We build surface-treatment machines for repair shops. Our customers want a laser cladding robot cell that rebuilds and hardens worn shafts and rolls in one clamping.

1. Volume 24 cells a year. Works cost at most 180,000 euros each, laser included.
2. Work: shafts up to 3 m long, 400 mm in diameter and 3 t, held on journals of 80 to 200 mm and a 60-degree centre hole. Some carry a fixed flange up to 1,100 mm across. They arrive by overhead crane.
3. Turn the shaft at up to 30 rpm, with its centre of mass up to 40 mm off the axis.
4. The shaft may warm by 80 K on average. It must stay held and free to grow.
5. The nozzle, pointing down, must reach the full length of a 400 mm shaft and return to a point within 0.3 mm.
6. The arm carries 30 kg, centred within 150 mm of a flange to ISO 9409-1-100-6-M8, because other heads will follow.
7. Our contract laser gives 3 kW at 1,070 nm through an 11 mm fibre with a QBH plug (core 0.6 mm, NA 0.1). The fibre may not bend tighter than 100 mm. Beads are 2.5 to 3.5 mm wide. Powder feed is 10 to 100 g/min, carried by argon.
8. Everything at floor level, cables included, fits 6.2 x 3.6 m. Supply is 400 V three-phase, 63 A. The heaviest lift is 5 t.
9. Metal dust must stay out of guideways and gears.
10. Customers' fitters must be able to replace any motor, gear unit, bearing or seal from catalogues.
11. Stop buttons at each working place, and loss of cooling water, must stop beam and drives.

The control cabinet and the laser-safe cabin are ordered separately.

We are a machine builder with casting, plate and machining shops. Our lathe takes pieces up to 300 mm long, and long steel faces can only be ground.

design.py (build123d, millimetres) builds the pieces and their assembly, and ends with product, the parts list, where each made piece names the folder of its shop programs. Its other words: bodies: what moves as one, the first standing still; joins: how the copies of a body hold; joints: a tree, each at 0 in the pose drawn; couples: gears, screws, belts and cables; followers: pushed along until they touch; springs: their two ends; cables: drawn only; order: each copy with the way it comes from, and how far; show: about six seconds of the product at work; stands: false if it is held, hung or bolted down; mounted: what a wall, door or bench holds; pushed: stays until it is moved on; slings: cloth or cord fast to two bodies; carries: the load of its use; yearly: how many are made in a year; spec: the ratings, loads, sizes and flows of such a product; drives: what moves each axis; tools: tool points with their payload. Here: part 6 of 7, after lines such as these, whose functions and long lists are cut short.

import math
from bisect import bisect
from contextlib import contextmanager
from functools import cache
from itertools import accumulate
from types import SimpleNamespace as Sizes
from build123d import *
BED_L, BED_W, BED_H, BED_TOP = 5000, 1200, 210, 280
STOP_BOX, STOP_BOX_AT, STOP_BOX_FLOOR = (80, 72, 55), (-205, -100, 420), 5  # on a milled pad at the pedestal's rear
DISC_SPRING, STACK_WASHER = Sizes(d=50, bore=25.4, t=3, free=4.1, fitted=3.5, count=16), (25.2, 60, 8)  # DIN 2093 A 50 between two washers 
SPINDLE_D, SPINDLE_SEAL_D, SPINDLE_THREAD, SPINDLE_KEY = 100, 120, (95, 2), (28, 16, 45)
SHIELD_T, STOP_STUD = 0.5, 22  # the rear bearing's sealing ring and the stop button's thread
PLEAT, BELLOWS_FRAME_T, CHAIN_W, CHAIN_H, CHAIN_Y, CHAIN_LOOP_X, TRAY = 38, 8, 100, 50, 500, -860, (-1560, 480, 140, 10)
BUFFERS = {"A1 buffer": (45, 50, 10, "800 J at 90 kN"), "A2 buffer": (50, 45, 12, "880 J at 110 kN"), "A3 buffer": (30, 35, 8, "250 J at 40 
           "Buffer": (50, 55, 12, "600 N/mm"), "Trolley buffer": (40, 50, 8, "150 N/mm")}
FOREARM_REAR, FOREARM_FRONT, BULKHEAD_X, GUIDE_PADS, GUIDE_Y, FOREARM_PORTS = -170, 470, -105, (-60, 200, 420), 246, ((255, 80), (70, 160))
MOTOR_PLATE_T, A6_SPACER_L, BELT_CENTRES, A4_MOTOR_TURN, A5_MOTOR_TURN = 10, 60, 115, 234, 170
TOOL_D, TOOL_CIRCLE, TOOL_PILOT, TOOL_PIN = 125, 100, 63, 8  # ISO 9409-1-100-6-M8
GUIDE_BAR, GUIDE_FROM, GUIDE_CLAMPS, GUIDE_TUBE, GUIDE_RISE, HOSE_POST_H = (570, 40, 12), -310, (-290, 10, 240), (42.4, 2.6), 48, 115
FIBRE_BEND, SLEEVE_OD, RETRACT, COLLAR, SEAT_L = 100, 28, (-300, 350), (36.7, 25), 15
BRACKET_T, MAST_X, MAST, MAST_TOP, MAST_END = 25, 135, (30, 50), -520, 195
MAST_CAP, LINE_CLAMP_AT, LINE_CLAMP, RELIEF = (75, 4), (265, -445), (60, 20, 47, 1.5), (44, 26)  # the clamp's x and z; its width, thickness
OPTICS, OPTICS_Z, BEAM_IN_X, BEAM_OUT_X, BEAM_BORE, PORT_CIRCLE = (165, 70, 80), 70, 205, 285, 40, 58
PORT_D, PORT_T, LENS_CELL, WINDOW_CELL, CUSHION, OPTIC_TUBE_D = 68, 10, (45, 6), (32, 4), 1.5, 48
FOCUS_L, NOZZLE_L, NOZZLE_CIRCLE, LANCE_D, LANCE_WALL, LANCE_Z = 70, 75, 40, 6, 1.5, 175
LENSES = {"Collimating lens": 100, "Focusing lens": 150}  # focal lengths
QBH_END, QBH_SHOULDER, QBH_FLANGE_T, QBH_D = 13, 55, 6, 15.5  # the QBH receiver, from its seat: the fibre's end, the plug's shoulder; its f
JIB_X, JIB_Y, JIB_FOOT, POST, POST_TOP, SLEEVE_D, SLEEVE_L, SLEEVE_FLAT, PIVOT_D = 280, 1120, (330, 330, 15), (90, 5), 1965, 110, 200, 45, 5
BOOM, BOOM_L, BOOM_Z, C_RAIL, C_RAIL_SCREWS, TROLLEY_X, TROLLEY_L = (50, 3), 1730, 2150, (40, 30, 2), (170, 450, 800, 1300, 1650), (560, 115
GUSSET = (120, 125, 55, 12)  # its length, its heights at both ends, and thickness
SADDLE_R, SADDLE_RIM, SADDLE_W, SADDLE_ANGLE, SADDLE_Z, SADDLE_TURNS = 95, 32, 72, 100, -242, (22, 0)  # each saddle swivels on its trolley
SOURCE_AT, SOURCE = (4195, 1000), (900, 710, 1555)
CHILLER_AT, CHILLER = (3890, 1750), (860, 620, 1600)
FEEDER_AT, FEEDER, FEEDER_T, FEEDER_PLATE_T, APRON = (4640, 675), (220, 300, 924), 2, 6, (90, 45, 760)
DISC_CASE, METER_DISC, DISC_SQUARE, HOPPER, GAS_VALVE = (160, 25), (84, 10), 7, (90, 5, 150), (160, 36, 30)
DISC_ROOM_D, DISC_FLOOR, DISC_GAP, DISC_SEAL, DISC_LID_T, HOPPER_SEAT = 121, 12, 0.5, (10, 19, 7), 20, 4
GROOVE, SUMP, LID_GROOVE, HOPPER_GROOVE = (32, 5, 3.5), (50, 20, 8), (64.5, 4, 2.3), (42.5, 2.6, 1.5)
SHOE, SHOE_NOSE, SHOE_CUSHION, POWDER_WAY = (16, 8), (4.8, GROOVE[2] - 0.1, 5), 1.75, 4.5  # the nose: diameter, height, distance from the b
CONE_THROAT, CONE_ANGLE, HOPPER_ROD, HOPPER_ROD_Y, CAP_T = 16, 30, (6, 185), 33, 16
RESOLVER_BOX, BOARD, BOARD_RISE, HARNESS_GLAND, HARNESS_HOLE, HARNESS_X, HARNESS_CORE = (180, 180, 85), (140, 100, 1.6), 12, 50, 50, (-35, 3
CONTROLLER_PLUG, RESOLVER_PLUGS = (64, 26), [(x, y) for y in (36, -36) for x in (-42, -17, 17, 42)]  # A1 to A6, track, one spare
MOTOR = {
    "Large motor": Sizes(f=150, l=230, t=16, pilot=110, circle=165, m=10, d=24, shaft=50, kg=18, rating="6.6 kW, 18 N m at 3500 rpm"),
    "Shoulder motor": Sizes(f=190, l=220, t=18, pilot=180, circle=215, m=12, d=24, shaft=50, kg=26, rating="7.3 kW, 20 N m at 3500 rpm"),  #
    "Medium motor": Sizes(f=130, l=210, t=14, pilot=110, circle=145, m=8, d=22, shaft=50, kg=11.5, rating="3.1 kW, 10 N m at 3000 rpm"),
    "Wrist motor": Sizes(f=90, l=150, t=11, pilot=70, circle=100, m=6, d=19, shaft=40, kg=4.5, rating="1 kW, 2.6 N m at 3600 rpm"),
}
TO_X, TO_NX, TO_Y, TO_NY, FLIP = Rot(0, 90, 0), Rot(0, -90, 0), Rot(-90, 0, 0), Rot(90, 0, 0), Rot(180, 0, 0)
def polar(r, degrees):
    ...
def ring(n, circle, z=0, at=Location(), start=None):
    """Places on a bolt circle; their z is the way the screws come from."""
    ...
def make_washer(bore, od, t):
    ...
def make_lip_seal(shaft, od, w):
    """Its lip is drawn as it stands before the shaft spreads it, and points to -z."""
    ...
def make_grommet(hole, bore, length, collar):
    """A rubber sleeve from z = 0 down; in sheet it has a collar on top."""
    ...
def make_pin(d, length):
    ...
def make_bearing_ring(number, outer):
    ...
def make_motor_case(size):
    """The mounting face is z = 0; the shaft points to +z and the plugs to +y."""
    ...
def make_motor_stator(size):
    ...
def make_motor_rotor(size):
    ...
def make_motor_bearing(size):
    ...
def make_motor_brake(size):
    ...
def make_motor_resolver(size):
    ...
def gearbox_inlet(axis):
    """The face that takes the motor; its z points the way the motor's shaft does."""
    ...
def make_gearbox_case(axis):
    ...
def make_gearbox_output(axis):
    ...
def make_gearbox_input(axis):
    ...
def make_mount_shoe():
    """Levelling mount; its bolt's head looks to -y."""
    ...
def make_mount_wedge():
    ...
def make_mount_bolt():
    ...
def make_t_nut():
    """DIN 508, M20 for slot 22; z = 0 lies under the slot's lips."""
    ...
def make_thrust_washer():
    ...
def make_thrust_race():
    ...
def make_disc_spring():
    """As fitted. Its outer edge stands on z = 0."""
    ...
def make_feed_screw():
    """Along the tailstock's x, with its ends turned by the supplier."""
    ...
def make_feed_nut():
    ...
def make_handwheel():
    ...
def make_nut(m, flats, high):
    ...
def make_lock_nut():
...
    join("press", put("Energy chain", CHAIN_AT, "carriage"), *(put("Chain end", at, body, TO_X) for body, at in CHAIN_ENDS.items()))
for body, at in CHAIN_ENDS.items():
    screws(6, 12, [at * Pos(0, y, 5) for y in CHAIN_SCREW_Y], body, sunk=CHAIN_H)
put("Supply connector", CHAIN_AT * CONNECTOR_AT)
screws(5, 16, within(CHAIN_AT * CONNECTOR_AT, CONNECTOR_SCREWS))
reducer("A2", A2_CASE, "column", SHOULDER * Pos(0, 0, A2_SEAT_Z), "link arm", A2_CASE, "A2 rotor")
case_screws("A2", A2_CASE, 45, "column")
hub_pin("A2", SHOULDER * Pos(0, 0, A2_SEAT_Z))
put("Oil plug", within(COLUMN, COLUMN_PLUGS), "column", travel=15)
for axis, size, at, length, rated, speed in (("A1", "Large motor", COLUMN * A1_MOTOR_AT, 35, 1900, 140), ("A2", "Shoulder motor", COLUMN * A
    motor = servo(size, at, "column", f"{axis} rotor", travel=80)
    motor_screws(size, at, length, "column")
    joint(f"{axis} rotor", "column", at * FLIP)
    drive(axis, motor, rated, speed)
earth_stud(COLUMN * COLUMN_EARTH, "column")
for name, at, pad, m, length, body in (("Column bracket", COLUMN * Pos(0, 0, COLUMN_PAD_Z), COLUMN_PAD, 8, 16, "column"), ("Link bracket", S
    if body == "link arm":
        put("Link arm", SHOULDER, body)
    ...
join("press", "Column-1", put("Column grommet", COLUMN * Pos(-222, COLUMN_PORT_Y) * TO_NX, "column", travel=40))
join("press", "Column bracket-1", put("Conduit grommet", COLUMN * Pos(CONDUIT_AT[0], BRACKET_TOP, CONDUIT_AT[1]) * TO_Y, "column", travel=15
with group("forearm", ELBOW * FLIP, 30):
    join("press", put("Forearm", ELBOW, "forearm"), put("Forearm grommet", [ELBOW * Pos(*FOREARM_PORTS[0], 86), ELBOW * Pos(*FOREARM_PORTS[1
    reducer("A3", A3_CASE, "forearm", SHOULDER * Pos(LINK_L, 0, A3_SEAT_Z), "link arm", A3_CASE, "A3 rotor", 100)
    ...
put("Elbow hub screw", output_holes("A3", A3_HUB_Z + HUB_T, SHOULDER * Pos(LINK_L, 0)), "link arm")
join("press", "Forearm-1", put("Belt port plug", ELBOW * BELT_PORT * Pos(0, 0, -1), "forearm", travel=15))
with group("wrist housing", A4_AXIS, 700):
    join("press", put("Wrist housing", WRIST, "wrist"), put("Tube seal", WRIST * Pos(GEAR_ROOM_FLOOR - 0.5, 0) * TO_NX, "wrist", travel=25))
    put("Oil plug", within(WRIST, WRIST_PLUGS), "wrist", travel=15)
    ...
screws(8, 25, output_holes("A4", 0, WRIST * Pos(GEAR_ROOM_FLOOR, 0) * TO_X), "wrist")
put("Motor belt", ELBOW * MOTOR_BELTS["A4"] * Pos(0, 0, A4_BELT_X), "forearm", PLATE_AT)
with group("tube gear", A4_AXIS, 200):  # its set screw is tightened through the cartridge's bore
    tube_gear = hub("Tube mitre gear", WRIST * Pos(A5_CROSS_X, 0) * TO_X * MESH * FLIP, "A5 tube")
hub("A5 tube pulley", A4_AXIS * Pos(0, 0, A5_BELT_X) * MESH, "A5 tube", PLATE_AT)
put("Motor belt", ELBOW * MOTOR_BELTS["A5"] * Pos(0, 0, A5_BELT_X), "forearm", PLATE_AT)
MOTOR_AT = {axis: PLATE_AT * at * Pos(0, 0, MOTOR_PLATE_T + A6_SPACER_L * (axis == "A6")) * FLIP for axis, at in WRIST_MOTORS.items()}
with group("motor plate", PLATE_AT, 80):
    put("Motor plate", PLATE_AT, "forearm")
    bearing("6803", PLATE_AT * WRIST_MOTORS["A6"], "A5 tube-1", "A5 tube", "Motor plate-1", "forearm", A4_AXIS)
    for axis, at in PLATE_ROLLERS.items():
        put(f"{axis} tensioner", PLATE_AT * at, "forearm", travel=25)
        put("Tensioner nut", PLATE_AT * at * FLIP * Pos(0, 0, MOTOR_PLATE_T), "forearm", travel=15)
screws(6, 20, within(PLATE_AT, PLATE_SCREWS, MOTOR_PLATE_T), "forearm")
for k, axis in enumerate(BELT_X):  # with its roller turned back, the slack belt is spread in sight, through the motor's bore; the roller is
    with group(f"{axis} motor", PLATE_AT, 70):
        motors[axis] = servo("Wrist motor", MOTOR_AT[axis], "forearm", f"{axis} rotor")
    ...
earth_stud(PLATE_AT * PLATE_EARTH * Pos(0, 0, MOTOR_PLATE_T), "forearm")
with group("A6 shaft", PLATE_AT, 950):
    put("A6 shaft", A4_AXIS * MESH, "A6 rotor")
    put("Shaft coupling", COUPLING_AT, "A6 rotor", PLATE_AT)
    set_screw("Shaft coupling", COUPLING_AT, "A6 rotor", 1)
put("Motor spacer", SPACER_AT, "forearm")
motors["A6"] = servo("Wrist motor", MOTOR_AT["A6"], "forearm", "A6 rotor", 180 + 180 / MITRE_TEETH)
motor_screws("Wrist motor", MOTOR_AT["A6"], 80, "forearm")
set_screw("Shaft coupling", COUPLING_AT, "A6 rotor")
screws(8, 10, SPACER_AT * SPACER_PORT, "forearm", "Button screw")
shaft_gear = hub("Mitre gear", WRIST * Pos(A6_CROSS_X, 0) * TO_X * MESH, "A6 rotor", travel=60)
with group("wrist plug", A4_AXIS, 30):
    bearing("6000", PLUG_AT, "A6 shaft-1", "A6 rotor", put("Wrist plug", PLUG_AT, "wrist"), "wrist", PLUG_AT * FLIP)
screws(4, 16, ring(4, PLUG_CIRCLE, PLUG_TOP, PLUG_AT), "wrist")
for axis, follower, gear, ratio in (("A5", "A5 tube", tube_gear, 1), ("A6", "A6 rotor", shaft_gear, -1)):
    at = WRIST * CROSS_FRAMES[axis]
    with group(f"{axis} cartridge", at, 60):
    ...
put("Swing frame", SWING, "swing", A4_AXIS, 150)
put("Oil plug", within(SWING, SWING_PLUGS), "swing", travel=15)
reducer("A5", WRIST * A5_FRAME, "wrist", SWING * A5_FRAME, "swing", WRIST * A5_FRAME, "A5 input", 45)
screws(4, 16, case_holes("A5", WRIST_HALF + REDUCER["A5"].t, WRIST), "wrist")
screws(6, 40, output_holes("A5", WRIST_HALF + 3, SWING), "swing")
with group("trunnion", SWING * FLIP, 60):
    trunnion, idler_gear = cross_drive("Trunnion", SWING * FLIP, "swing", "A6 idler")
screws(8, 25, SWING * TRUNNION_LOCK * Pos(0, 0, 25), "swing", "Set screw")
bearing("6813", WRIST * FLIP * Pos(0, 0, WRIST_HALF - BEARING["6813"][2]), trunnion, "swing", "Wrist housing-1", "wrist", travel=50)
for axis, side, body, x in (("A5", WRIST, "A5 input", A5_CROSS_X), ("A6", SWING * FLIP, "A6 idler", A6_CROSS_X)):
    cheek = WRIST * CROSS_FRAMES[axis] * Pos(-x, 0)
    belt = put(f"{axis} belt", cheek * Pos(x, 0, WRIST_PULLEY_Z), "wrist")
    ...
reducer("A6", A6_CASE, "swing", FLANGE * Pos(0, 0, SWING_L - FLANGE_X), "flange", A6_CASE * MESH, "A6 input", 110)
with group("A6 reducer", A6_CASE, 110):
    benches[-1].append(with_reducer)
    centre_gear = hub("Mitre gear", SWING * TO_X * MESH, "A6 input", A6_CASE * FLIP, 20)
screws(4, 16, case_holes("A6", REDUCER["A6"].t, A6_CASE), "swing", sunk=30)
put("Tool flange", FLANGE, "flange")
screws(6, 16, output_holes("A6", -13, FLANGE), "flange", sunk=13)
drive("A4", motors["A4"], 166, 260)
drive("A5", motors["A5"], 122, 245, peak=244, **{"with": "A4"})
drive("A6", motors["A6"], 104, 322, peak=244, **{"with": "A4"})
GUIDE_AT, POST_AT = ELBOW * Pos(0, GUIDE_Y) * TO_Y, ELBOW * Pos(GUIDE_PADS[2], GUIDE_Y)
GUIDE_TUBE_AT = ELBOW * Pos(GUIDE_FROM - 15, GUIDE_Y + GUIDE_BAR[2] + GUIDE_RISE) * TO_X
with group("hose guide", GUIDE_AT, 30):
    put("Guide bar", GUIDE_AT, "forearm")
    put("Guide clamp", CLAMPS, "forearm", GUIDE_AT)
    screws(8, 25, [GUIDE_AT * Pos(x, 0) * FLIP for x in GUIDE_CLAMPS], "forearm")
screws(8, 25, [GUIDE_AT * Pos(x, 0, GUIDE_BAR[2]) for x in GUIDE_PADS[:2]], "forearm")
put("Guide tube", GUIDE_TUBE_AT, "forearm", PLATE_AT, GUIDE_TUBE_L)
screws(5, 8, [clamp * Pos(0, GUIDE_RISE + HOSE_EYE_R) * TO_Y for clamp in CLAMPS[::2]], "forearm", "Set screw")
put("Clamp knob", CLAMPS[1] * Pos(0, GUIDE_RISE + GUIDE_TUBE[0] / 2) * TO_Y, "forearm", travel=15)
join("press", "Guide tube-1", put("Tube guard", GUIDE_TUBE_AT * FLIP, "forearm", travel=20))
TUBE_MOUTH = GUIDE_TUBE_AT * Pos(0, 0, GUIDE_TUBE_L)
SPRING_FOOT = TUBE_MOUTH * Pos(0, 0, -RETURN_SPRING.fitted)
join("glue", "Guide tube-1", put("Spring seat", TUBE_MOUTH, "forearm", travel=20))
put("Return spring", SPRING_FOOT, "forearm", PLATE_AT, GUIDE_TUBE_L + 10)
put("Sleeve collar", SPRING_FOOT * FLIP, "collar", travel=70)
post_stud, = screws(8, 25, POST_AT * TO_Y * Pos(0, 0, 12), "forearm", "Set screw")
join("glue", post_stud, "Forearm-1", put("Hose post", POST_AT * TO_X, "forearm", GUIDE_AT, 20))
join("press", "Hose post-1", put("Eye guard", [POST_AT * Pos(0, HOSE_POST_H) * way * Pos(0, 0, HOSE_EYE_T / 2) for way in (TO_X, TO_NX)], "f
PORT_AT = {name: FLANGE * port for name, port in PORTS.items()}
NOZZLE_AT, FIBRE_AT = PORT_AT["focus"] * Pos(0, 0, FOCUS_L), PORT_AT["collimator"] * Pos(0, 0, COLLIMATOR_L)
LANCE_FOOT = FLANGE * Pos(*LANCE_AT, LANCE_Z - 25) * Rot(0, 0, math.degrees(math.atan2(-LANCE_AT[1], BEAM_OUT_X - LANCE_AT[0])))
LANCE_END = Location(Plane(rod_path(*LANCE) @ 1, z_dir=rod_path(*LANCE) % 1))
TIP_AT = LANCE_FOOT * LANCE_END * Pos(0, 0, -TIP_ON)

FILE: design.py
RELIEF_AT = FLANGE * Pos(LINE_CLAMP_AT[0], 0, LINE_CLAMP_AT[1] + (LINE_CLAMP[1] - RELIEF[1]) / 2)

PIECES["Powder lance"]["threads"], PIECES["Lance tip"]["threads"] = threads([LANCE_END], LANCE_D, LANCE_THREAD, True), threads([FLIP], LANCE_D, TIP_THREAD)
join("press", "Tool flange-1", put("Flange pin", FLANGE * TOOL_PIN_AT * Pos(0, 0, -10), "flange"))
with group("head", FLANGE, 30):
    put("Mirror block", FLANGE, "flange")
    join("press", "Mirror block-1", put("Mirror pin", [FLANGE * mirror * MIRROR_PIN_AT * Pos(0, 0, 6) * FLIP for mirror in MIRRORS], "flange", travel=15))
    for mirror in within(FLANGE, MIRRORS):
        put("Mirror", mirror, "flange", mirror * FLIP, 70)
    for port, tube, lens in zip(("collimator", "focus"), ("Collimator tube", "Focus tube"), LENSES):
        with group(port, PORT_AT[port], 20):
            put(tube, PORT_AT[port], "flange")
            put("Lens O-ring", PORT_AT[port] * Pos(0, 0, LENS_CELL[1] + CUSHION / 2), "flange", PORT_AT[port] * FLIP, 20)
            put(lens, PORT_AT[port], "flange", PORT_AT[port] * FLIP, 20)
    screws(4, 16, [p for port in PORT_AT.values() for p in ring(4, PORT_CIRCLE, PORT_T, port)], "flange")
    put("Window O-ring", PORT_AT["focus"] * Pos(0, 0, WINDOW_SEAT + CUSHION / 2), "flange", travel=20)
    put("Cover glass", NOZZLE_AT * Pos(0, 0, -WINDOW_CELL[1]), "flange")
    with group("nozzle", NOZZLE_AT, 30):
        join("solder", put("Nozzle", NOZZLE_AT, "flange"), put("Nozzle jacket", NOZZLE_AT, "flange", travel=70))
    screws(3, 35, ring(4, NOZZLE_CIRCLE, JACKET_TOP, NOZZLE_AT, 0), "flange")
    put("Gas fitting", NOZZLE_AT * GAS_PORT, "flange", travel=10)
    put("Water fitting", within(NOZZLE_AT, JACKET_PORTS), "flange", travel=10)
    put("Mirror sensor", FLANGE * SENSOR_AT, "flange")
    with group("mast", FLANGE * TO_NX, 30):
        put("Head mast", FLANGE, "flange")
        join("press", "Head mast-1", put("Mast cap", FLANGE * Pos(MAST_X + MAST[0] / 2, 0, MAST_TOP), "flange", FLANGE * FLIP, MAST_CAP[0] + 5))
        put("Head bracket", FLANGE, "flange", FLANGE * TO_NX)
        screws(8, 45, [FLANGE * Pos(OPTICS_X, y, z) * TO_X for y, z in MAST_BOLTS["bracket"]], "flange")
    screws(8, 45, [FLANGE * Pos(MAST_X, y, z) * TO_NX for y, z in MAST_BOLTS["optics"]], "flange")
    put("Lance holder", FLANGE, "flange", FLANGE * TO_Y, 100)
    screws(6, 40, [FLANGE * Pos(MAST_X, y, z) * TO_NX for y, z in MAST_BOLTS["lance"]], "flange")
    join("clamp", "Lance holder-1", put("Powder lance", LANCE_FOOT, "flange"))
    screws(5, 25, FLANGE * LANCE_SCREW, "flange")
    put("Tip nut", TIP_AT * Pos(0, 0, -TIP_NUT[1]), "flange", travel=15)
    put("Lance tip", TIP_AT, "flange", travel=10)
    join("press", "Powder lance-1", put("Hose union", LANCE_FOOT * Pos(0, 0, 14) * FLIP, "flange", travel=20))  # its collet grips the lance
    with unit(FIBRE_AT, 20):
        put("Fibre receiver", FIBRE_AT, "flange")
        put("Fibre plug", FIBRE_AT, "flange")
    screws(3, 12, ring(4, NOZZLE_CIRCLE, QBH_FLANGE_T, FIBRE_AT, 0), "flange")
    put("Line clamp", FLANGE, "flange", FLANGE * TO_X)
    screws(6, 40, [FLANGE * Pos(MAST_X, y, z) * TO_NX for y, z in MAST_BOLTS["lines"]], "flange")
    join("clamp", "Line clamp-1", put("Strain relief", RELIEF_AT, "flange", FLANGE * FLIP, 30))
    screws(6, 45, FLANGE * LINE_SCREW, "flange")
screws(8, 30, ring(6, TOOL_CIRCLE, BRACKET_T - 9, FLANGE), "flange", sunk=9)

# Jib
JIB = Pos(JIB_X, JIB_Y) * Rot(0, 0, -90)
SLEEVE_AT, RAIL_AT = JIB * Pos(0, 0, POST_TOP + PIVOT_COLLAR + 5), JIB * Pos(SLEEVE_FLAT, 0, BOOM_Z - BOOM[0] / 2)
BOOM_END = JIB * Pos(SLEEVE_FLAT + BOOM_L, 0, BOOM_Z) * TO_X
TROLLEYS = {f"trolley {k + 1}": RAIL_AT * Pos(x, 0) for k, x in enumerate(TROLLEY_X)}
SADDLES = {body: at * Rot(0, 0, turn) for (body, at), turn in zip(TROLLEYS.items(), SADDLE_TURNS)}
with group("jib post", UP, 60):
    foot = put("Jib foot", JIB)
    join("weld", put("Jib post", JIB * Pos(0, 0, JIB_FOOT[2])), foot, put("Jib pivot", JIB * Pos(0, 0, POST_TOP)))
with group("boom", UP, 250):
    sleeve = put("Jib sleeve", SLEEVE_AT, "boom")
    boom, gusset = put("Jib boom", JIB * Pos(SLEEVE_FLAT, 0, BOOM_Z) * TO_X, "boom"), put("Boom gusset", RAIL_AT * Pos(0, GUSSET[3] / 2) * TO_NY, "boom")
    join("weld", boom, sleeve, gusset, put("Boom stop", BOOM_END, "boom"))
    join("weld", sleeve, gusset)
    for seat in (SLEEVE_AT * Pos(0, 0, -5), SLEEVE_AT * Pos(0, 0, SLEEVE_L + 5) * FLIP):
        join("press", sleeve, put("Jib bush", seat, "boom", seat * FLIP))
join("glue", sleeve, screws(DOG_M, 30, SLEEVE_AT * SWING_DOG * Pos(0, 0, -3), "boom", "Set screw", 3))
put("Pivot washer", JIB * Pos(0, 0, POST_TOP + PIVOT_TOP))
screws(12, 25, JIB * Pos(0, 0, POST_TOP + PIVOT_TOP + 6))
with group("festoon", FLIP, 100):
    put("Festoon rail", RAIL_AT, "boom")
    for body, at in TROLLEYS.items():
        with unit(at * TO_X, BOOM_L):
            put("Trolley", at, body)
            put("Saddle", SADDLES[body], body)
screws(6, 8, [RAIL_AT * Pos(x, 0, -C_RAIL[2]) * FLIP for x in C_RAIL_SCREWS], "boom", "Button screw", C_RAIL[1])
put("Trolley buffer", BOOM_END * BOOM_BUFFER, "boom", travel=15)
joint("jib", "frame", SLEEVE_AT, [-JIB_SWING, JIB_SWING], moves="boom", holds_by="hand")
SADDLE_REACH = [(Rot(0, 0, turn) * Pos(SADDLE_W / 2, -polar(SADDLE_R + SADDLE_RIM, 90 - SADDLE_ANGLE / 2)[0])).position.X for turn in SADDLE_TURNS]
TROLLEY_GAP, RAIL_END = round(TROLLEY_X[1] - TROLLEY_X[0] - sum(SADDLE_REACH), 1), BOOM_L - BUFFERS["Trolley buffer"][1]
for (body, at), limits in zip(TROLLEYS.items(), ([GUSSET[0] + TROLLEY_L / 2 - TROLLEY_X[0], TROLLEY_GAP], [-TROLLEY_GAP, RAIL_END - TROLLEY_X[1] - TROLLEY_L / 2])):
    joint(body, "boom", at * TO_X, limits, "slide", holds_by="hand")

# Laser source and chiller
PANELS = {"Source door": (1270, SOURCE[1] - 20, 12), "Source fascia": (150, SOURCE[1] - 20, 12), "Source handle": (170, 50, 8), "Door latch": (140, 26, 10), "Console screen": (95, 130, 3), "Console rail": (18, FEEDER[1] - 20, 14),
          "Chiller upper door": (560, CHILLER[1] - 90, 8), "Chiller lower door": (740, CHILLER[1] - 90, 8), "Chiller display": (130, 160, 9), "Chiller plate": (110, 120, 3), "Chiller hinge": (60, 22, 12), "Console plate": (70, 85, 3)}
BUTTONS = {"Stop button": (48, 34), "Source lamp": (30, 18), "Chiller switch": (50, 26), "Chiller latch": (30, 10), "Console stop": (40, 30), "Console knob": (24, 16), "Head flow switch": (44, 60)}
SOURCE_FOOT, CHILLER_FOOT = Pos(*SOURCE_AT), Pos(*CHILLER_AT)
SOURCE_FRONT, CHILLER_FRONT = SOURCE_FOOT * Pos(0, SOURCE[1] / 2) * TO_NX, CHILLER_FOOT * Pos(0, CHILLER[1] / 2) * TO_NX  # x is up
HEAD_SUPPLY, HEAD_RETURN = (CHILLER_FOOT * Pos(x, CHILLER[1], 240) * TO_Y for x in (420, 330))
with unit(UP, 60):
    put("Source case", SOURCE_FOOT)
    put("Source door", SOURCE_FRONT * Pos(745, 0))
    put("Source fascia", SOURCE_FRONT * Pos(1465, 0))
    put("Door latch", SOURCE_FRONT * Pos(790, 290, 12))
    put("Stop button", SOURCE_FRONT * Pos(1480, 265, 12))
    put("Source lamp", [SOURCE_FRONT * Pos(1450, 125 - 100 * k, 12) for k in range(4)])
    put("Source handle", SOURCE_FOOT * Pos(495, 0, 1293) * TO_NY)
    put("Eye bolt", within(SOURCE_FOOT, SOURCE_EYES))
with unit(UP, 60):
    put("Chiller frame", CHILLER_FOOT)
    put("Chiller upper door", CHILLER_FRONT * Pos(1275, 0))
    put("Chiller lower door", CHILLER_FRONT * Pos(530, 0))
    put("Chiller display", CHILLER_FRONT * Pos(1365, 0, 8))
    put("Chiller switch", CHILLER_FRONT * Pos(1250, 0, 8))
    put("Chiller plate", CHILLER_FRONT * Pos(1160, 0, 8))
    put("Chiller hinge", [CHILLER_FRONT * Pos(z, 277) for z in (1175, 1495)])
    put("Head flow switch", HEAD_RETURN)
    put("Chiller latch", [CHILLER_FRONT * Pos(795, y, 8) for y in (-225, 225)])
    put("Chiller side", CHILLER_FOOT * Pos(CHILLER[0] / 2, 0, 780) * TO_NY)
    put("Fan guard", [CHILLER_FOOT * Pos(x, CHILLER[1] / 2, CHILLER[2]) for x in CHILLER_FANS])

# Powder feeder
FEEDER_SHELL = Pos(*FEEDER_AT, FEEDER_PLATE_T)
FEEDER_TOP = FEEDER_SHELL * FEEDER_MIDDLE * Pos(0, 0, FEEDER_IN_H)
DISC_CASE_AT = FEEDER_TOP * Pos(0, 0, FEEDER_PLATE_T)
LID_AT = DISC_CASE_AT * Pos(0, 0, DISC_CASE[1])
HOPPER_AT = LID_AT * HOPPER_FLOOR
HOPPER_TOP = HOPPER_AT * Pos(0, 0, HOPPER[2])
with group("feeder stand", UP, 60):
    base = put("Feeder base", Pos(*FEEDER_AT))
    shell = put("Feeder shell", FEEDER_SHELL)
    lean = math.degrees(math.atan2(APRON[0] - APRON[1], APRON[2]))
    join("weld", shell, base, put("Feeder apron", FEEDER_SHELL * Rot(0, lean, 0) * Pos(-APRON[0], 0), way=TO_NX), put("Feeder top", FEEDER_TOP))
with unit(TO_NX, 30):
    put("Console", FEEDER_SHELL * CONSOLE_AT)
    put("Console screen", FEEDER_SHELL * CONSOLE_AT * CONSOLE_FACE * Pos(75, 50))
    put("Console plate", FEEDER_SHELL * CONSOLE_AT * CONSOLE_FACE * Pos(80, -80))
    put("Console knob", [FEEDER_SHELL * CONSOLE_AT * Pos(-35, -FEEDER[1] / 2, z) * TO_NY for z in (45, 110)])
    put("Console stop", FEEDER_SHELL * CONSOLE_AT * CONSOLE_FACE * Pos(80, -80, 3))
    put("Console rail", FEEDER_SHELL * CONSOLE_AT * CONSOLE_FACE * Pos(12, 0))
screws(5, 12, within(FEEDER_SHELL, CONSOLE_HOLES, FEEDER_T))
join("press", shell, put("Console grommet", FEEDER_SHELL * CONSOLE_PORT * Pos(0, 0, FEEDER_T), travel=10))
earth_stud(FEEDER_TOP * FEEDER_EARTH, "frame", 8)
with unit(FLIP, 40):
    disc_motor = [put("Disc motor", FEEDER_TOP), put("Disc motor shaft", FEEDER_TOP, "metering disc")]
screws(5, 14, ring(4, 64, 0, DISC_CASE_AT))
with group("disc case", UP, 40):
    join("press", put("Disc case", DISC_CASE_AT), put("Disc seal", DISC_CASE_AT * Pos(0, 0, DISC_SEAL[2]) * FLIP, travel=15))
put("Metering disc", DISC_CASE_AT * Pos(0, 0, DISC_FLOOR + DISC_GAP), "metering disc")
put("Lid O-ring", LID_AT * Pos(0, 0, -LID_GROOVE[2] / 2), travel=10)
put("Groove shoe", within(LID_AT, SHOES), travel=15)
put("Shoe O-ring", within(LID_AT, SHOES, SHOE[1] + SHOE_CUSHION / 2), travel=10)
put("Disc lid", LID_AT)
screws(5, 50, ring(4, DISC_CASE_CIRCLE, DISC_LID_T, LID_AT))
put("Hose fitting", [LID_AT * LID_PORTS[port] for port in ("powder", "carrier", "balance")])
put("Relief valve", LID_AT * LID_PORTS["relief"], travel=15)
join("glue", "Disc lid-1", put("Hopper rod", within(HOPPER_AT, HOPPER_RODS, HOPPER_ROD[1] - 9), travel=15))
put("Hopper O-ring", HOPPER_AT * Pos(0, 0, -HOPPER_GROOVE[2] / 2), travel=HOPPER_ROD[1])
join("rests", put("Hopper cone", HOPPER_AT, travel=HOPPER_ROD[1]), "Disc lid-1")
put("Hopper", HOPPER_AT, travel=HOPPER_ROD[1])
put("Hopper O-ring", HOPPER_TOP * Pos(0, 0, HOPPER_GROOVE[2] / 2), travel=40)
put("Hopper cap", HOPPER_TOP)
put("Hopper nut", within(HOPPER_TOP, HOPPER_RODS, CAP_T), travel=15)
put("Hose fitting", HOPPER_TOP * CAP_PORT, travel=15)
put("Stirrer", HOPPER_TOP * STIRRER_AT, travel=160)
put("Gas valve", FEEDER_TOP * VALVE_AT)
screws(5, 35, within(FEEDER_TOP * VALVE_AT, VALVE_SCREWS))
DOOR_AT = FEEDER_SHELL * Pos(FEEDER[0], 0) * TO_X
with group("feeder door", DOOR_AT, 30):
    put("Feeder door", DOOR_AT)
    put("Feeder gland", within(DOOR_AT, FEEDER_GLANDS))
    put("Gland nut 20", [p * FLIP for p in within(DOOR_AT, FEEDER_GLANDS, -FEEDER_T)])
screws(4, 8, within(FEEDER_SHELL, FEEDER_DOOR_HOLES, FEEDER_T), kind="Button screw")
joint("metering disc", "frame", FEEDER_TOP)
DRIVES.append({"joint": "metering disc", "by": disc_motor, "rated": 2, "peak": 4, "speed": 60})

# ---------------------------------------------------------------- cables and hoses
CABLES = []
CONDUIT, POWER, SIGNAL, FIBRE, EARTH = "black rubber", "#d9701a plastic", "#2f6b45 plastic", "#c9b41e plastic", "green and yellow plastic"
BLUE, AMBER, LINKS = "#2d5fa8 plastic", "#d98a2b plastic", "#c8cacb plastic"  # hoses: water and powder, argon; the sleeve
SERVO_CABLE = {4: 15, 2.5: 13, 1.5: 11.5, 0.75: 9.5}  # mm2 of each of its four cores: its diameter, with brake pair and screen
RESOLVER_CABLE, FIBRE_D, WATER_HOSE = 6, 11, 8


def cable(d, finish, *legs):
    """Each leg is a body, a frame on it, and points in that frame; a point may bring its heading along."""
    spots = [(body, Vector(point(at, *p[:3])), p[3:] and Vector(toward(at, *p[3:]))) for body, at, *points in legs for p in points]
    ways = [(b[1] - a[1]).normalized() for a, b in zip(spots, spots[1:])]
    steps = [(b[1] - a[1]).length for a, b in zip(spots, spots[1:])]
    headings = [ways[0], *((u * max(1, (p / q / 2) ** 2) + v * max(1, (q / p / 2) ** 2)).normalized() for u, v, p, q in zip(ways, ways[1:], steps, steps[1:])), ways[-1]]
    CABLES.append({"d": d, "finish": finish, "through": [[body, [round(v, 2) for v in p], [round(v, 3) for v in given or way]] for (body, p, given), way in zip(spots, headings)]})


def bends(body, *stretches, most=600):
    """A leg of straights and arcs. Each stretch is a frame and corners in it, which are rounded as widely as their neighbours let them; one that lies in line pins the leg there."""
    spots = [Vector(point(at, *p)) for at, *points in stretches for p in points]
    ways, lengths = zip(*(((b - a).normalized(), (b - a).length) for a, b in zip(spots, spots[1:])))
    turns = [0, *(math.radians(u.get_angle(v)) for u, v in zip(ways, ways[1:])), 0]
    tans = [max(math.tan(turn / 2), 1e-6) for turn in turns]
    shared = [length / (s + t) for length, s, t in zip(lengths, tans, tans[1:])]
    radii, points = [0, *map(min, shared, shared[1:]), 0], [(spots[0], ways[0])]
    for k, (u, v) in enumerate(zip(ways, ways[1:]), 1):
        radii[k] = r = min(most, (lengths[k - 1] - radii[k - 1] * tans[k - 1]) / tans[k], (lengths[k] - radii[k + 1] * tans[k + 1]) / tans[k])
        start, inward, count = spots[k] - u * r * tans[k], (v - u * u.dot(v)) / max(math.sin(turns[k]), 1e-6), 1 + int(turns[k] / math.radians(31))
        points += [(start + u * r * math.sin(a) + inward * r * (1 - math.cos(a)), u * math.cos(a) + inward * math.sin(a)) for a in (turns[k] * j / count for j in range(count + 1))]
    points.append((spots[-1], ways[-1]))
    apart = [a for a, b in zip(points[1:], points[2:]) if min((a[0] - p).length for p in (b[0], spots[0])) > 3]
    return body, Location(), *((*p, *way) for p, way in (points[0], *apart, points[-1]))


def off(port, start, out):
    """A line as it leaves a port."""
    return port, (0, 0, start), (0, 0, start + out)


def into(port, start, out):
    return port, (0, 0, start + out), (0, 0, start)


def motor_leads(size, at, section, body, frame, route, apart, ends=((), ())):
    """The power and brake cable and the resolver cable, from their plugs along route, and then each to its own end."""
    s = MOTOR[size]
    for side, d, finish, end in zip((1, -1), (SERVO_CABLE[section], RESOLVER_CABLE), (POWER, SIGNAL), ends):
        plug = at * Pos(side * 0.16 * s.f, 0.68 * s.f, -0.8 * s.l) * TO_Y
        cable(d, finish, bends(body, off(plug, 0, 4 * SERVO_CABLE[section]), (frame * Pos(*(side * v for v in apart)), *route), (frame, *end), most=200))


def into_column(y, z):
    """Through the column's port, beside the conduit, to the end of the trunk."""
    return [(-310, COLUMN_PORT_Y + y, z), (-160, COLUMN_PORT_Y + y, z), TRUNK_END]


def into_forearm(place=None):
    """Through the forearm's far port, in its middle or at one of eight places round it, to the end of the conduit."""
    x, y, _ = Vector(FOREARM_PORTS[1]) + Vector((0, 0) if place is None else polar(12.5, 45 * place))
    return [(x, y, -200), (x, y, -82), (x, y, -40), (185, y / 2 + 25, -40), (*FOREARM_PORTS[0], 0), (*FOREARM_PORTS[0], 40)]


def through_chain(y):
    """From the energy chain's fixed end round its loop."""
    r = CHAIN_R - CHAIN_H / 2
    loop = [(CHAIN_LOOP_X + x, y, CHAIN_R + z, z, 0, -x) for x, z in (polar(r, turn) for turn in range(270, 89, -45))]
    return "frame", CHAIN_AT, *loop


def on_chain(y, x=0, top=False):
    """A corner in line with the chain's lower or upper run, x beyond its end."""
    return CHAIN_SCREW_X + x, y, 2 * CHAIN_R - CHAIN_H / 2 if top else CHAIN_H / 2


# Robot harness: chain, resolver box, base, the bore of A1, link arm, forearm. Its single cables, which take the bends, are drawn as strands
# The first strand holds the cables of A1, A3 and A4 and the board's, the second those of A2, A5, A6 and the track, and the earth; each fills under 60% of its gland.
# From the box on, the resolvers' cables go with them, and each strand fills under 40% of its grommet
INLET, CHAIN_LANES, HOSE_LANE = CHAIN_AT * CONNECTOR_AT, (-25, 3.5), 28.5
INLET_END, BASE_JOIN, TRUNK_END = CONNECTOR[0] / 2 - 15, (0, 70, 100), (-90, COLUMN_PORT_Y, 11)
for lane, pole, gland, x, reach in zip(CHAIN_LANES, (-16, 16), BOX_INLETS[::-1], HARNESS_X[::-1], (130, 190)):
    _, y, z = point(gland)
    cable(28, CONDUIT, bends("frame", (INLET, (-INLET_END, pole, 30), (-INLET_END - 22, pole, 30)), (CHAIN_AT, on_chain(lane, 40), on_chain(lane))), through_chain(lane),
          bends("carriage", (CHAIN_AT, on_chain(lane, -50, True), on_chain(lane, reach, True)), (BOX_AT, (CHAIN_END_X + reach, y, z), (RESOLVER_BOX[0] / 2 - 5, y, z))))
    port = BASE_PORTS[0].position.Z
    cable(30, CONDUIT, bends("carriage", (BOX_AT, (RESOLVER_BOX[0] / 2 - 5, y, z), (x, y, 55)), (BASE, (x, BOX_Y + 55, port), (x, 160, port), BASE_JOIN), most=55))
cable(42, CONDUIT, bends("carriage", (BASE, BASE_JOIN, (0, 0, 180), (0, 0, 370))), bends("column", (COLUMN, (0, -5, 0), (0, COLUMN_PORT_Y, 0), TRUNK_END)))
cable(6, CONDUIT, bends("carriage", (BOX_AT, (RESOLVER_BOX[0] / 2 - 5, 40, 52), (*CONTROLLER_PLUG, 46), (*CONTROLLER_PLUG, 20))))
for x, y in RESOLVER_PLUGS[:7]:
    strand = HARNESS_X[x > 0]
    cable(RESOLVER_CABLE, SIGNAL, bends("carriage", (BOX_AT, (strand, RESOLVER_BOX[1] / 2, 55), (strand, 72, 55), (x, y, 55), (x, y, 20))))
OVER_COLUMN = [TRUNK_END, (-215, COLUMN_PORT_Y, 11, -1, 0, 0), (-365, 100, 125), (-280, 100, 265), (-20, 120, 305), (170, 125, 320)]
INTO_LINK = [(-135, -5, 320), (-12, -25, 295), (85, 0, 205)]
cable(38, CONDUIT, ("column", COLUMN, *OVER_COLUMN), ("link arm", SHOULDER, *INTO_LINK, (220, 0, 187), (480, 0, 188), (690, 0, 190), (790, 0, 225)),
      ("forearm", ELBOW, (40, 0, 300), (150, 55, 285), (240, 78, 190), (255, 80, 100), (255, 80, 40)))
motor_leads("Large motor", COLUMN * A1_MOTOR_AT, 4, "column", COLUMN, [(-190, 230, -290), (-330, 135, -130)], (0, 6, 3), (into_column(9, -17), into_column(23, -10)))
motor_leads("Shoulder motor", COLUMN * A2_MOTOR_AT, 4, "column", COLUMN, [(150, 475, -330), (-90, 210, -370), (-340, 95, -180)], (0, 6, 3), (into_column(-9, -17), into_column(-23, -10)))
motor_leads("Medium motor", ELBOW * A3_MOTOR_AT, 1.5, "forearm", ELBOW, [], (0, 0, 0), (into_forearm(), into_forearm(5)))
for k, (axis, route) in enumerate((("A4", [(-270, -20, -200), (-110, 130, -215)]), ("A5", [(-290, -80, -150), (-220, 0, -235), (-100, 150, -240)]), ("A6", [(-420, 30, -90), (-340, 110, -210), (-100, 190, -215)]))):
    motor_leads("Wrist motor", MOTOR_AT[axis], 0.75, "forearm", ELBOW, route, (4, 0, 2), (into_forearm((4, 0, 2)[k]), into_forearm((3, 7, 1)[k])))
cable(4, EARTH, ("column", COLUMN * COLUMN_EARTH, (-6, 0, 1), (-15, 0, 25), (-18, 0, 90)), bends("column", (COLUMN, (130, 350, -240), (-60, 210, -345), (-320, 110, -170), *into_column(0, -28))))
cable(4, EARTH, ("link arm", SHOULDER * LINK_EARTH, (-6, 0, 1), (-25, 0, 10)), ("link arm", SHOULDER, (50, -22, 145), (100, -14, 165), (112, -5, 190), *INTO_LINK[::-1]),
      ("column", COLUMN, *OVER_COLUMN[:1:-1], (*OVER_COLUMN[1][:3], 1, 0, 0), TRUNK_END))
cable(4, EARTH, ("frame", CHAIN_AT * TRAY_EARTH, (0, -6, 1), (0, -25, 3)), ("frame", INLET, (0, CONNECTOR[1] / 2, 5)))
cable(4, EARTH, bends("forearm", (PLATE_AT * PLATE_EARTH, (-6, 0, MOTOR_PLATE_T + 2), (-50, 0, MOTOR_PLATE_T + 12)), (ELBOW, (-170, 168, -190), *into_forearm(6)), most=200))
motor_leads("Medium motor", TRACK_DRIVE * gearbox_inlet("Track") * HALF_TURN, 1.5, "carriage", BASE, [(0, -62, -50), (0, -58, 50)], (-8, 0, 0), ([BASE_JOIN], [BASE_JOIN]))
motor_leads("Large motor", SPINDLE_DRIVE * gearbox_inlet("Spindle") * Rot(0, 0, 90), 2.5, "frame", HEAD, [(470, 150, 150), (585, 150, 150)], (0, 0, 5))
cable(4, EARTH, ("carriage", BASE * CARRIAGE_EARTH, (-6, 0, 1), (-25, 0, 8)), ("carriage", BASE, (40, -85, -48), (18, -64, -25), (17, -60, 5), (8, -20, 70), BASE_JOIN))
cable(4, EARTH, bends("frame", (SPINDLE_DRIVE * HEAD_EARTH, (-6, 0, 1), (-25, 0, 20)), (HEAD, (400, 200, 270), (480, 142, 146), (585, 142, 146))))

cable(5, CONDUIT, bends("frame", (REAR_AT * HEAD_STOP, (0, 0, -45), (0, 0, -85)), (HEAD, (470, 200, 500), (470, 157, 146), (585, 157, 146))))
# The tailstock's stop cable lies at the bottom of the middle slot, below the slot pins. For the way up to the jaws, 3.2 m to spare lie in a loop under the bed
cable(5, CONDUIT, bends("tailstock", off(STOP_AT * Pos(-STOP_BOX[0] / 2, 0, STOP_BOX[2] / 2) * TO_NX, 0, 200), (TAIL, (-250, 0, 50), (-370, 0, -33), (-450, 0, -33))),
      bends("frame", (Location(), (200, 0, 247), (-60, 0, 247), (-60, 0, 5), (1900, 0, 5), (1900, 140, 5), (300, 140, 5), (300, 280, 5), (2450, 280, 5), (2450, 1605, 5), (2450, 1630, 35)),
            (INLET, (-45, -CONNECTOR[1] / 2, 25)), most=50))
for end in (1, -1):
    x = point(TRACK.inverse() * INLET)[0] - 30 + 5 * end
    cable(5, CONDUIT, bends("frame", (TRACK, (end * 1475, 0, SWITCH_Z - 9), (end * 1475, 0, 285), (end * 1580, 130, 230), (end * 1570, 262, 112), (x + end * 40, 262, 112), (x, 262, 11), (x, 385, 11), (x, 410, 35)),
                            (INLET, (5 * end - 30, -CONNECTOR[1] / 2, 25)), most=80))


def turn_of_fibre(trolley, x, half, drop):
    """Up one side, over the saddle and down the other."""
    top = SADDLE_Z + SADDLE_R + FIBRE_D / 2
    return SADDLES[trolley], (x, -half, -0.65 * drop), (x, -FIBRE_BEND - 6, top), (x, FIBRE_BEND + 6, top), (x, half, -0.65 * drop)


def foot_of_turn(trolley, x, half, drop):
    return SADDLES[trolley], (x, 0.95 * half, -drop), (x, -0.95 * half, -drop)


# Fibre: from the source round the back of the chiller, along the floor, up the jib, in spare turns over the saddles, and down to the column
first, second = TROLLEYS
cable(FIBRE_D, FIBRE, bends("frame", (SOURCE_FOOT * Pos(840, SOURCE[1]), (0, 0, 420), (0, 200, 420), (0, 850, 8)),
                            (Location(), (3900, 2570, 8), (3150, 1970, 8), (2000, 1900, 8), (430, 1880, 8), (330, 1200, 8), (307, 1168, 420), (307, 1168, 1750))),
      bends("boom", (JIB, (-45, 32, 1820), (0, 85, 2110), (250, 45, 2120)), (SADDLES[first], (-56, 112, -5), (-46, 114, -220))),
      bends(first, (SADDLES[first], (-38, 115, -360)), foot_of_turn(first, -22, 114, 600), turn_of_fibre(first, -12, 114, 600), foot_of_turn(first, 0, 114, 620), turn_of_fibre(first, 12, 114, 620),
            (SADDLES[second], (-600, 110, -720), (-22, -135, -720), (-19, -136, -560)), most=3000),
      bends(second, turn_of_fibre(second, -16, 138, 670), foot_of_turn(second, -8, 138, 670), turn_of_fibre(second, 0, 134, 740), foot_of_turn(second, 8, 134, 745), turn_of_fibre(second, 16, 134, 700), most=3000),
      ("frame", Location(), (700, 400, 1300), (1110, 900, 1065)), bends("column", (COLUMN, (-330, 150, 620), (-560, 110, 380), (CONDUIT_AT[0], 110, CONDUIT_AT[1]), (CONDUIT_AT[0], 270, CONDUIT_AT[1]))))

# Water, gas and powder: through the chain to the column, and with the fibre in one conduit to the collar in the guide tube
CHAIN_MOUTH = CHAIN_AT, (CHAIN_SCREW_X + 300, 32, 8), on_chain(HOSE_LANE, 110), on_chain(HOSE_LANE, 70)
for port, start, y in ((HEAD_SUPPLY, 0, 0), (HEAD_RETURN, BUTTONS["Head flow switch"][1], 20)):
    cable(WATER_HOSE, BLUE, bends("frame", off(port, start, 100 + y - start), (CHILLER_FOOT, (200, CHILLER[1] + 100 + y, 5), (-200, CHILLER[1] - 20 + y, 5), (-700, 40 + y, 5)), CHAIN_MOUTH, most=300))
for z in (200, 240):
    cable(20, BLUE, ("frame", CHILLER_FOOT, (CHILLER[0], 150, z), (CHILLER[0] + 90, 150, z), (CHILLER[0] + 190, 70, z)), ("frame", SOURCE_FOOT, (750, SOURCE[1] + 25, z), (750, SOURCE[1], z)))


def from_valve(port, *more):
    return FEEDER_TOP * VALVE_AT * Pos(VALVE_PORT_X[port], GAS_VALVE[1] / 2, GAS_VALVE[2] / 2), (0, 12, 0), *more


def along_floor(y):
    """Between feeder and source, and round to the track's rear."""
    return Location(), (4480, 978 + y, 5), (4000, 965 + y, 5), (3790 + y, 1400, 5), (3700, 1700 + y, 5), (3000, 1735 + y, 5)


cable(6, AMBER, bends("frame", from_valve("supply", (0, 40, 0)), (Location(), (4820, 992, 4), (5080, 985, 4)), most=100))
cable(4, AMBER, bends("frame", from_valve("shield", (0, 40, 0)), (Location(), (4735, 990, 12)), along_floor(12), CHAIN_MOUTH, most=200))
cable(4, AMBER, bends("frame", from_valve("carrier", (0, 36, 0), (0, 20, 95)), into(LID_AT * LID_PORTS["carrier"], 18, 50)))
cable(4, AMBER, ("frame", LID_AT * LID_PORTS["balance"], (0, 0, 18), (0, 0, 60), (-8, 20, 170)), ("frame", HOPPER_TOP * CAP_PORT, (-28, -10, 48), (-10, -3, 52), (0, 0, 34), (0, 0, 18)))
cable(4, BLUE, bends("frame", (LID_AT * LID_PORTS["powder"], (0, 0, 18), (0, 0, 120), (5, 160, 120)), (Location(), (4715, 986, 12)), along_floor(6), CHAIN_MOUTH, most=200))
cable(20, CONDUIT, ("frame", CHAIN_AT, on_chain(HOSE_LANE, 70), on_chain(HOSE_LANE)), through_chain(HOSE_LANE), ("carriage", CHAIN_AT, (*on_chain(HOSE_LANE, 30, True), 1, 0, 0)),
      ("carriage", BASE, (420, 515, 250), (330, 480, 430), (80, 470, 520)), ("column", COLUMN, (-440, 90, 60), (-372, 165, 118), (CONDUIT_AT[0], 270, CONDUIT_AT[1], 0, 1, 0)))
cable(4, CONDUIT, bends("frame", (CHAIN_AT, on_chain(HOSE_LANE, 70)), (INLET, (-30, HOSE_LANE - CONNECTOR_AT.position.Y, 45), (-30, CONNECTOR[1] / 2, 45))))  # the mirror sensor's, from that conduit to the connector
ARCH = [(-620, -113, 80), (-650, 65, 60), (-560, 215, 30), (-440, 286, 8)]
cable(SLEEVE_OD, CONDUIT, ("column", COLUMN, *((CONDUIT_AT[0], y, CONDUIT_AT[1], 0, 1, 0) for y in (270, 305)), (-275, 480, 150), (-205, 640, 140)), ("link arm", COLUMN, (-135, 875, 125), (-47, 1180, 105)),
      ("forearm", ELBOW, *ARCH[:2]), ("collar", ELBOW, *ARCH[2:]), ("collar", GUIDE_TUBE_AT, (0, 0, -15, 0, 0, 1)), ("collar", SPRING_FOOT, (0, 0, 0, 0, 0, 1)))

# The sleeve holds the fibre, both water hoses and the sensor's cable, which take up 50% of its bore of 23
THROUGH_POST = 0, HOSE_POST_H, 0, 10, 5, -2
OVER_MAST = (-150, -40, -122), (0, 0, -104), (0, 0, 0)
cable(SLEEVE_OD, LINKS, ("collar", SPRING_FOOT, (0, 0, 0, 0, 0, 1)), ("forearm", TUBE_MOUTH, (0, 0, 8, 0, 0, 1)), ("forearm", POST_AT, THROUGH_POST), bends("flange", (RELIEF_AT, *OVER_MAST)))


def from_clamp(line, out=50):
    """A line from where it enters the strain relief, which grips it; no pull reaches its port."""
    x, y, _ = RELIEF_HOLES[line]
    return RELIEF_AT, (x, y, 0), (x, y, RELIEF[1] + out)


cable(FIBRE_D, CONDUIT, bends("flange", from_clamp("fibre", 75), into(FIBRE_AT, QBH_TAIL, 75)))
# 2 l/min of water go through the fibre's plug, both mirrors and the nozzle in turn, and back through the head's own flow switch. They touch only copper, brass, stainless steel and hose.
# The 21 m of hose, 8 x 6, lose 0.9 of the pump's 4 bar; plug, mirrors, nozzle and fittings lose about 2.4
STUBS, NIPPLES = [FLANGE * mirror * stub for mirror in MIRRORS for stub in MIRROR_STUBS], within(FIBRE_AT, QBH_NIPPLES)
cable(WATER_HOSE, BLUE, bends("flange", from_clamp("supply", 75), (FLANGE, (212, -20, -240)), into(NIPPLES[0], 0, 35)))
cable(WATER_HOSE, BLUE, bends("flange", off(NIPPLES[1], 0, 45), (FLANGE, (255, 45, -195), (345, 20, -60), (330, -85, 10)), into(STUBS[3], 0, 45)))
cable(WATER_HOSE, BLUE, bends("flange", off(STUBS[2], 0, 42), into(STUBS[0], 0, 42)))
cable(WATER_HOSE, BLUE, bends("flange", off(STUBS[1], 0, 45), (FLANGE, (270, -115, 225)), into(NOZZLE_AT * JACKET_PORTS[1], 16, 50)))
cable(WATER_HOSE, BLUE, bends("flange", from_clamp("return", 75), (FLANGE, (262, 60, -100), (245, 75, 120)), into(NOZZLE_AT * JACKET_PORTS[0], 16, 35)))
cable(4, CONDUIT, bends("flange", from_clamp("sensor"), (FLANGE, (300, -5, -150)), (FLANGE * SENSOR_AT, (75, 0, 17), (36, 0, 17))))
# Powder and argon leave the conduit in its arch. They run beside the guide tube and through the post, and only the clamp holds them
for k, (line, finish, beside, last) in enumerate((("powder", BLUE, [(-160, 160, 80), (-52, 195, 78), (45, 249, 70), (160, 284, 58), (290, 310, 36)], [(FLANGE, (208, 50, -60)), (LANCE_FOOT, (0, 0, -60), (0, 0, -18))]),
                                                  ("argon", AMBER, [(-170, 135, 92), (-50, 190, 90), (70, 186, 76), (170, 190, 100), (310, 290, 56)], [(FLANGE, (300, 45, -100), (335, 55, 150)), into(NOZZLE_AT * GAS_PORT, 14, 25)]))):
    x, y, _ = RELIEF_HOLES[line]
    cable(4, finish, ("forearm", ELBOW, ARCH[1], (-562, 210 - 6 * k, 46), (-430, 274 - 8 * k, 28), (GUIDE_FROM + 20, 250 - 10 * k, 62), *beside), ("forearm", POST_AT, (3 * k, HOSE_POST_H + 4 - 7 * k, 18, *THROUGH_POST[3:])),
          bends("flange", (RELIEF_AT * Pos(x, y), *OVER_MAST, (0, 0, RELIEF[1] + 50)), *last))

# Powder feeder. The console has two leads: its mains, and twelve cores for the stop circuit and the robot's signals
CONSOLE_BACK, (MAINS_GLAND, STOP_GLAND) = FEEDER_SHELL * CONSOLE_AT * Pos(0, 0, 85), within(DOOR_AT, FEEDER_GLANDS)
cable(8, CONDUIT, bends("frame", (CONSOLE_BACK, (0, -5, 3), (70, -5, 3)), (MAINS_GLAND, (0, 0, -90), (0, 0, 0), (0, 0, 70)), (SOURCE_FOOT, (800, -70, 160), (800, 0, 160)), most=60))
cable(5, CONDUIT, bends("frame", (CONSOLE_BACK, (0, 0, -6), (40, 0, -6), (60, 0, -100)), (FEEDER_TOP, (0, 0, -165), (0, 0, -110))))
cable(4, CONDUIT, bends("frame", (HOPPER_TOP * STIRRER_AT, (0, 18, 69), (0, 50, 69), (-4, 72, -130), (-112, 80, -150)), (FEEDER_SHELL * CONSOLE_AT, (-25, 76, 195), (-25, 76, 167))))
cable(4, CONDUIT, ("frame", FEEDER_TOP * VALVE_AT, (VALVE_COIL_X - 13, 0, 55), (-45, 0, 56), (-95, -10, 62)), ("frame", FEEDER_SHELL * CONSOLE_AT, (-18, 92, 200), (-25, 92, 180), (-25, 92, 167)))
cable(4, EARTH, bends("frame", (FEEDER_TOP * FEEDER_EARTH, (-6, 0, 1), (-30, 0, 25)), (CONSOLE_BACK, (45, -70, 3), (25, -11, 3), (0, -11, 3))))


def to_inlet(y):
    return INLET, (220, y, -5), (INLET_END + 50, y, 30), (INLET_END, y, 30)


# Mains, which ends at the shop's isolators, and the stop and signal cables of console, source and chiller
for foot, size, d in ((SOURCE_FOOT, SOURCE, 20), (CHILLER_FOOT, CHILLER, 16)):
    cable(d, CONDUIT, bends("frame", (foot * Pos(size[0], 500), (0, 0, 160), (90, 0, 160), (160, 0, d / 2), (260, 0, d / 2))))
cable(8, CONDUIT, bends("frame", (CONSOLE_BACK, (0, 5, 3), (70, 5, 3)), (STOP_GLAND, (0, 0, -90), (0, 0, 70)), (Location(), (4940, 988, 16), (4600, 988, 16)), along_floor(0), to_inlet(-20), most=200))
cable(8, CONDUIT, bends("frame", (SOURCE_FOOT * Pos(0, SOURCE[1]), (260, 0, 200), (260, 30, 200), (180, 30, 5), (-700, 60, 5), (-1200, 20, 5)), to_inlet(0), most=200))
cable(6, CONDUIT, bends("frame", (CHILLER_FOOT * Pos(0, CHILLER[1]), (240, 0, 200), (240, 50, 200), (140, 60, 5), (-180, -40, 5), (-700, -600, 5)), to_inlet(20), most=200))
# The headstock's four cables run in one conduit, under the bed and round the track
cable(24, CONDUIT, bends("frame", (HEAD, (585, 150, 150), (700, 150, 150), (700, 150, 12 - BED_TOP)), (Location(), (4200, 200, 12), (3760, 800, 12), (3750, 1675, 14), (2800, 1675, 14)), (INLET, (170, 0, 150), (0, 0, 150), (0, 0, CONNECTOR[2])), most=200))

if __name__ == "__main__":
    assembly = Compound(children=[
        *[place * make_mount_shoe() for place in PLACES["Mount shoe"]],  # Mount shoe
        *[place * make_mount_wedge() for place in PLACES["Mount wedge"]],  # Mount wedge
        *[place * make_mount_bolt() for place in PLACES["Mount bolt"]],  # Mount bolt
        *[place * make_bed() for place in PLACES["Bed"]],  # Bed
        *[place * make_clamp_bar() for place in PLACES["Clamp bar"]],  # Clamp bar
        *[place * make_tailstock_body() for place in PLACES["Tailstock body"]],  # Tailstock body
        *[place * make_slot_pin() for place in PLACES["Slot pin"]],  # Slot pin
        *[place * make_stop_box() for place in PLACES["Stop box"]],  # Stop box
        *[place * make_button(*BUTTONS["Console stop"]) for place in PLACES["Tailstock stop"]],  # Tailstock stop
        *[place * make_quill() for place in PLACES["Quill"]],  # Quill
        *[place * make_feed_nut() for place in PLACES["Feed nut"]],  # Feed nut
        *[place * make_feed_screw() for place in PLACES["Feed screw"]],  # Feed screw
        *[place * make_live_centre() for place in PLACES["Live centre"]],  # Live centre
        *[place * make_disc_spring() for place in PLACES["Disc spring"]],  # Disc spring
        *[place * make_washer(*STACK_WASHER) for place in PLACES["Stack washer"]],  # Stack washer
        *[place * make_thrust_washer() for place in PLACES["Thrust washer"]],  # Thrust washer
        *[place * make_thrust_race() for place in PLACES["Thrust race"]],  # Thrust race
        *[place * make_tailstock_cap() for place in PLACES["Tailstock cap"]],  # Tailstock cap
        *[place * make_handwheel() for place in PLACES["Handwheel"]],  # Handwheel
        *[place * make_lock_nut() for place in PLACES["Handwheel nut"]],  # Handwheel nut
        *[place * make_pin(*PINS["Catch pin"]) for place in PLACES["Catch pin"]],  # Catch pin
        *[place * make_ball_knob() for place in PLACES["Ball knob"]],  # Ball knob
        *[place * make_oil_cup() for place in PLACES["Oil cup"]],  # Oil cup
        *[place * make_t_nut() for place in PLACES["T-nut"]],  # T-nut
        *[place * make_headstock_base() for place in PLACES["Headstock base"]],  # Headstock base
        *[place * make_headstock_side() for place in PLACES["Headstock side"]],  # Headstock side
        *[place * make_headstock_apron() for place in PLACES["Headstock apron"]],  # Headstock apron
        *[place * make_headstock_hatch() for place in PLACES["Headstock hatch"]],  # Headstock hatch
        *[place * make_headstock_step() for place in PLACES["Headstock step"]],  # Headstock step
        *[place * make_headstock_face() for place in PLACES["Headstock face"]],  # Headstock face
        *[place * make_headstock_cleat() for place in PLACES["Headstock cleat"]],  # Headstock cleat
        *[place * make_spindle_housing() for place in PLACES["Spindle housing"]],  # Spindle housing
        *[place * make_bearing_ring("32020", False) for place in PLACES["Bearing 32020 inner"]],  # Bearing 32020 inner
        *[place * make_bearing_ring("32020", True) for place in PLACES["Bearing 32020 outer"]],  # Bearing 32020 outer
        *[place * make_spindle_cap() for place in PLACES["Spindle cap"]],  # Spindle cap
        *[place * make_lip_seal(SPINDLE_SEAL_D, TAPER_OD - 10, 12) for place in PLACES["Spindle seal"]],  # Spindle seal
        *[place * make_panel_stop() for place in PLACES["Headstock stop"]],  # Headstock stop
        *[place * make_nut(STOP_STUD, 27, 5) for place in PLACES["Stop nut"]],  # Stop nut
        *[place * make_lubricator() for place in PLACES["Lubricator"]],  # Lubricator
        *[place * make_grease_nipple() for place in PLACES["Grease nipple"]],  # Grease nipple
        *[place * make_bearing_shield() for place in PLACES["Bearing shield"]],  # Bearing shield
        *[place * make_spindle() for place in PLACES["Spindle"]],  # Spindle
        *[place * make_spindle_key() for place in PLACES["Spindle key"]],  # Spindle key
        *[place * make_spindle_gear() for place in PLACES["Spindle gear"]],  # Spindle gear
        *[place * make_spindle_nut() for place in PLACES["Spindle nut"]],  # Spindle nut
        *[place * make_headstock_drive_plate() for place in PLACES["Headstock drive plate"]],  # Headstock drive plate
        *[place * make_washer(6.4, 12, 1) for place in PLACES["Earth lug"]],  # Earth lug
        *[place * make_gearbox_case("Spindle") for place in PLACES["Spindle gearbox case"]],  # Spindle gearbox case
        *[place * make_gearbox_input("Spindle") for place in PLACES["Spindle gearbox input"]],  # Spindle gearbox input
        *[place * make_gearbox_output("Spindle") for place in PLACES["Spindle gearbox output"]],  # Spindle gearbox output
        *[place * make_motor_case("Large motor") for place in PLACES["Large motor case"]],  # Large motor case
        *[place * make_motor_stator("Large motor") for place in PLACES["Large motor stator"]],  # Large motor stator
        *[place * make_motor_rotor("Large motor") for place in PLACES["Large motor rotor"]],  # Large motor rotor
        *[place * make_motor_bearing("Large motor") for place in PLACES["Large motor bearing"]],  # Large motor bearing
        *[place * make_motor_brake("Large motor") for place in PLACES["Large motor brake"]],  # Large motor brake
        *[place * make_motor_resolver("Large motor") for place in PLACES["Large motor resolver"]],  # Large motor resolver
        *[place * make_spindle_pinion() for place in PLACES["Spindle pinion"]],  # Spindle pinion
        *[place * make_washer(13, 60, 5) for place in PLACES["End washer"]],  # End washer
        *[place * make_chuck_body() for place in PLACES["Chuck body"]],  # Chuck body
        *[place * make_chuck_screw() for place in PLACES["Chuck screw"]],  # Chuck screw
        *[place * make_chuck_jaw() for place in PLACES["Chuck jaw"]],  # Chuck jaw
        *[place * make_headstock_rear() for place in PLACES["Headstock rear"]],  # Headstock rear
        *[place * make_socket(*SOCKETS["Motor gland"][:3]) for place in PLACES["Motor gland"]],  # Motor gland
        *[place * make_nut(40, GLAND_NUTS[40], 5) for place in PLACES["Gland nut 40"]],  # Gland nut 40
        *[place * make_headstock_top() for place in PLACES["Headstock top"]],  # Headstock top
        *[place * make_track_beam() for place in PLACES["Track beam"]],  # Track beam
        *[place * make_track_tie() for place in PLACES["Track tie"]],  # Track tie
        *[place * make_track_foot() for place in PLACES["Track foot"]],  # Track foot
        *[place * make_chain_tray() for place in PLACES["Chain tray"]],  # Chain tray
        *[place * make_beam_cap() for place in PLACES["Beam cap"]],  # Beam cap
        *[place * make_front_ledge() for place in PLACES["Front ledge"]],  # Front ledge
        *[place * make_rear_ledge() for place in PLACES["Rear ledge"]],  # Rear ledge
        *[place * make_rail() for place in PLACES["Rail"]],  # Rail
        *[place * make_carriage_plate() for place in PLACES["Carriage plate"]],  # Carriage plate
        *[place * make_rail_block() for place in PLACES["Rail block"]],  # Rail block
        *[place * make_drive_hanger() for place in PLACES["Drive hanger"]],  # Drive hanger
        *[place * make_hanger_shim() for place in PLACES["Hanger shim"]],  # Hanger shim
        *[place * make_gearbox_case("Track") for place in PLACES["Track gearbox case"]],  # Track gearbox case
        *[place * make_gearbox_input("Track") for place in PLACES["Track gearbox input"]],  # Track gearbox input
        *[place * make_gearbox_output("Track") for place in PLACES["Track gearbox output"]],  # Track gearbox output
        *[place * make_motor_case("Medium motor") for place in PLACES["Medium motor case"]],  # Medium motor case
        *[place * make_motor_stator("Medium motor") for place in PLACES["Medium motor stator"]],  # Medium motor stator
        *[place * make_motor_rotor("Medium motor") for place in PLACES["Medium motor rotor"]],  # Medium motor rotor
        *[place * make_motor_bearing("Medium motor") for place in PLACES["Medium motor bearing"]],  # Medium motor bearing
        *[place * make_motor_brake("Medium motor") for place in PLACES["Medium motor brake"]],  # Medium motor brake
        *[place * make_motor_resolver("Medium motor") for place in PLACES["Medium motor resolver"]],  # Medium motor resolver
        *[place * make_track_pinion() for place in PLACES["Track pinion"]],  # Track pinion
        *[place * make_rack() for place in PLACES["Rack"]],  # Rack
        *[place * make_carriage_deck() for place in PLACES["Carriage deck"]],  # Carriage deck
        *[place * make_carriage_cheek() for place in PLACES["Carriage cheek"]],  # Carriage cheek
        *[place * make_grommet(*GROMMETS["Deck grommet"]) for place in PLACES["Deck grommet"]],  # Deck grommet
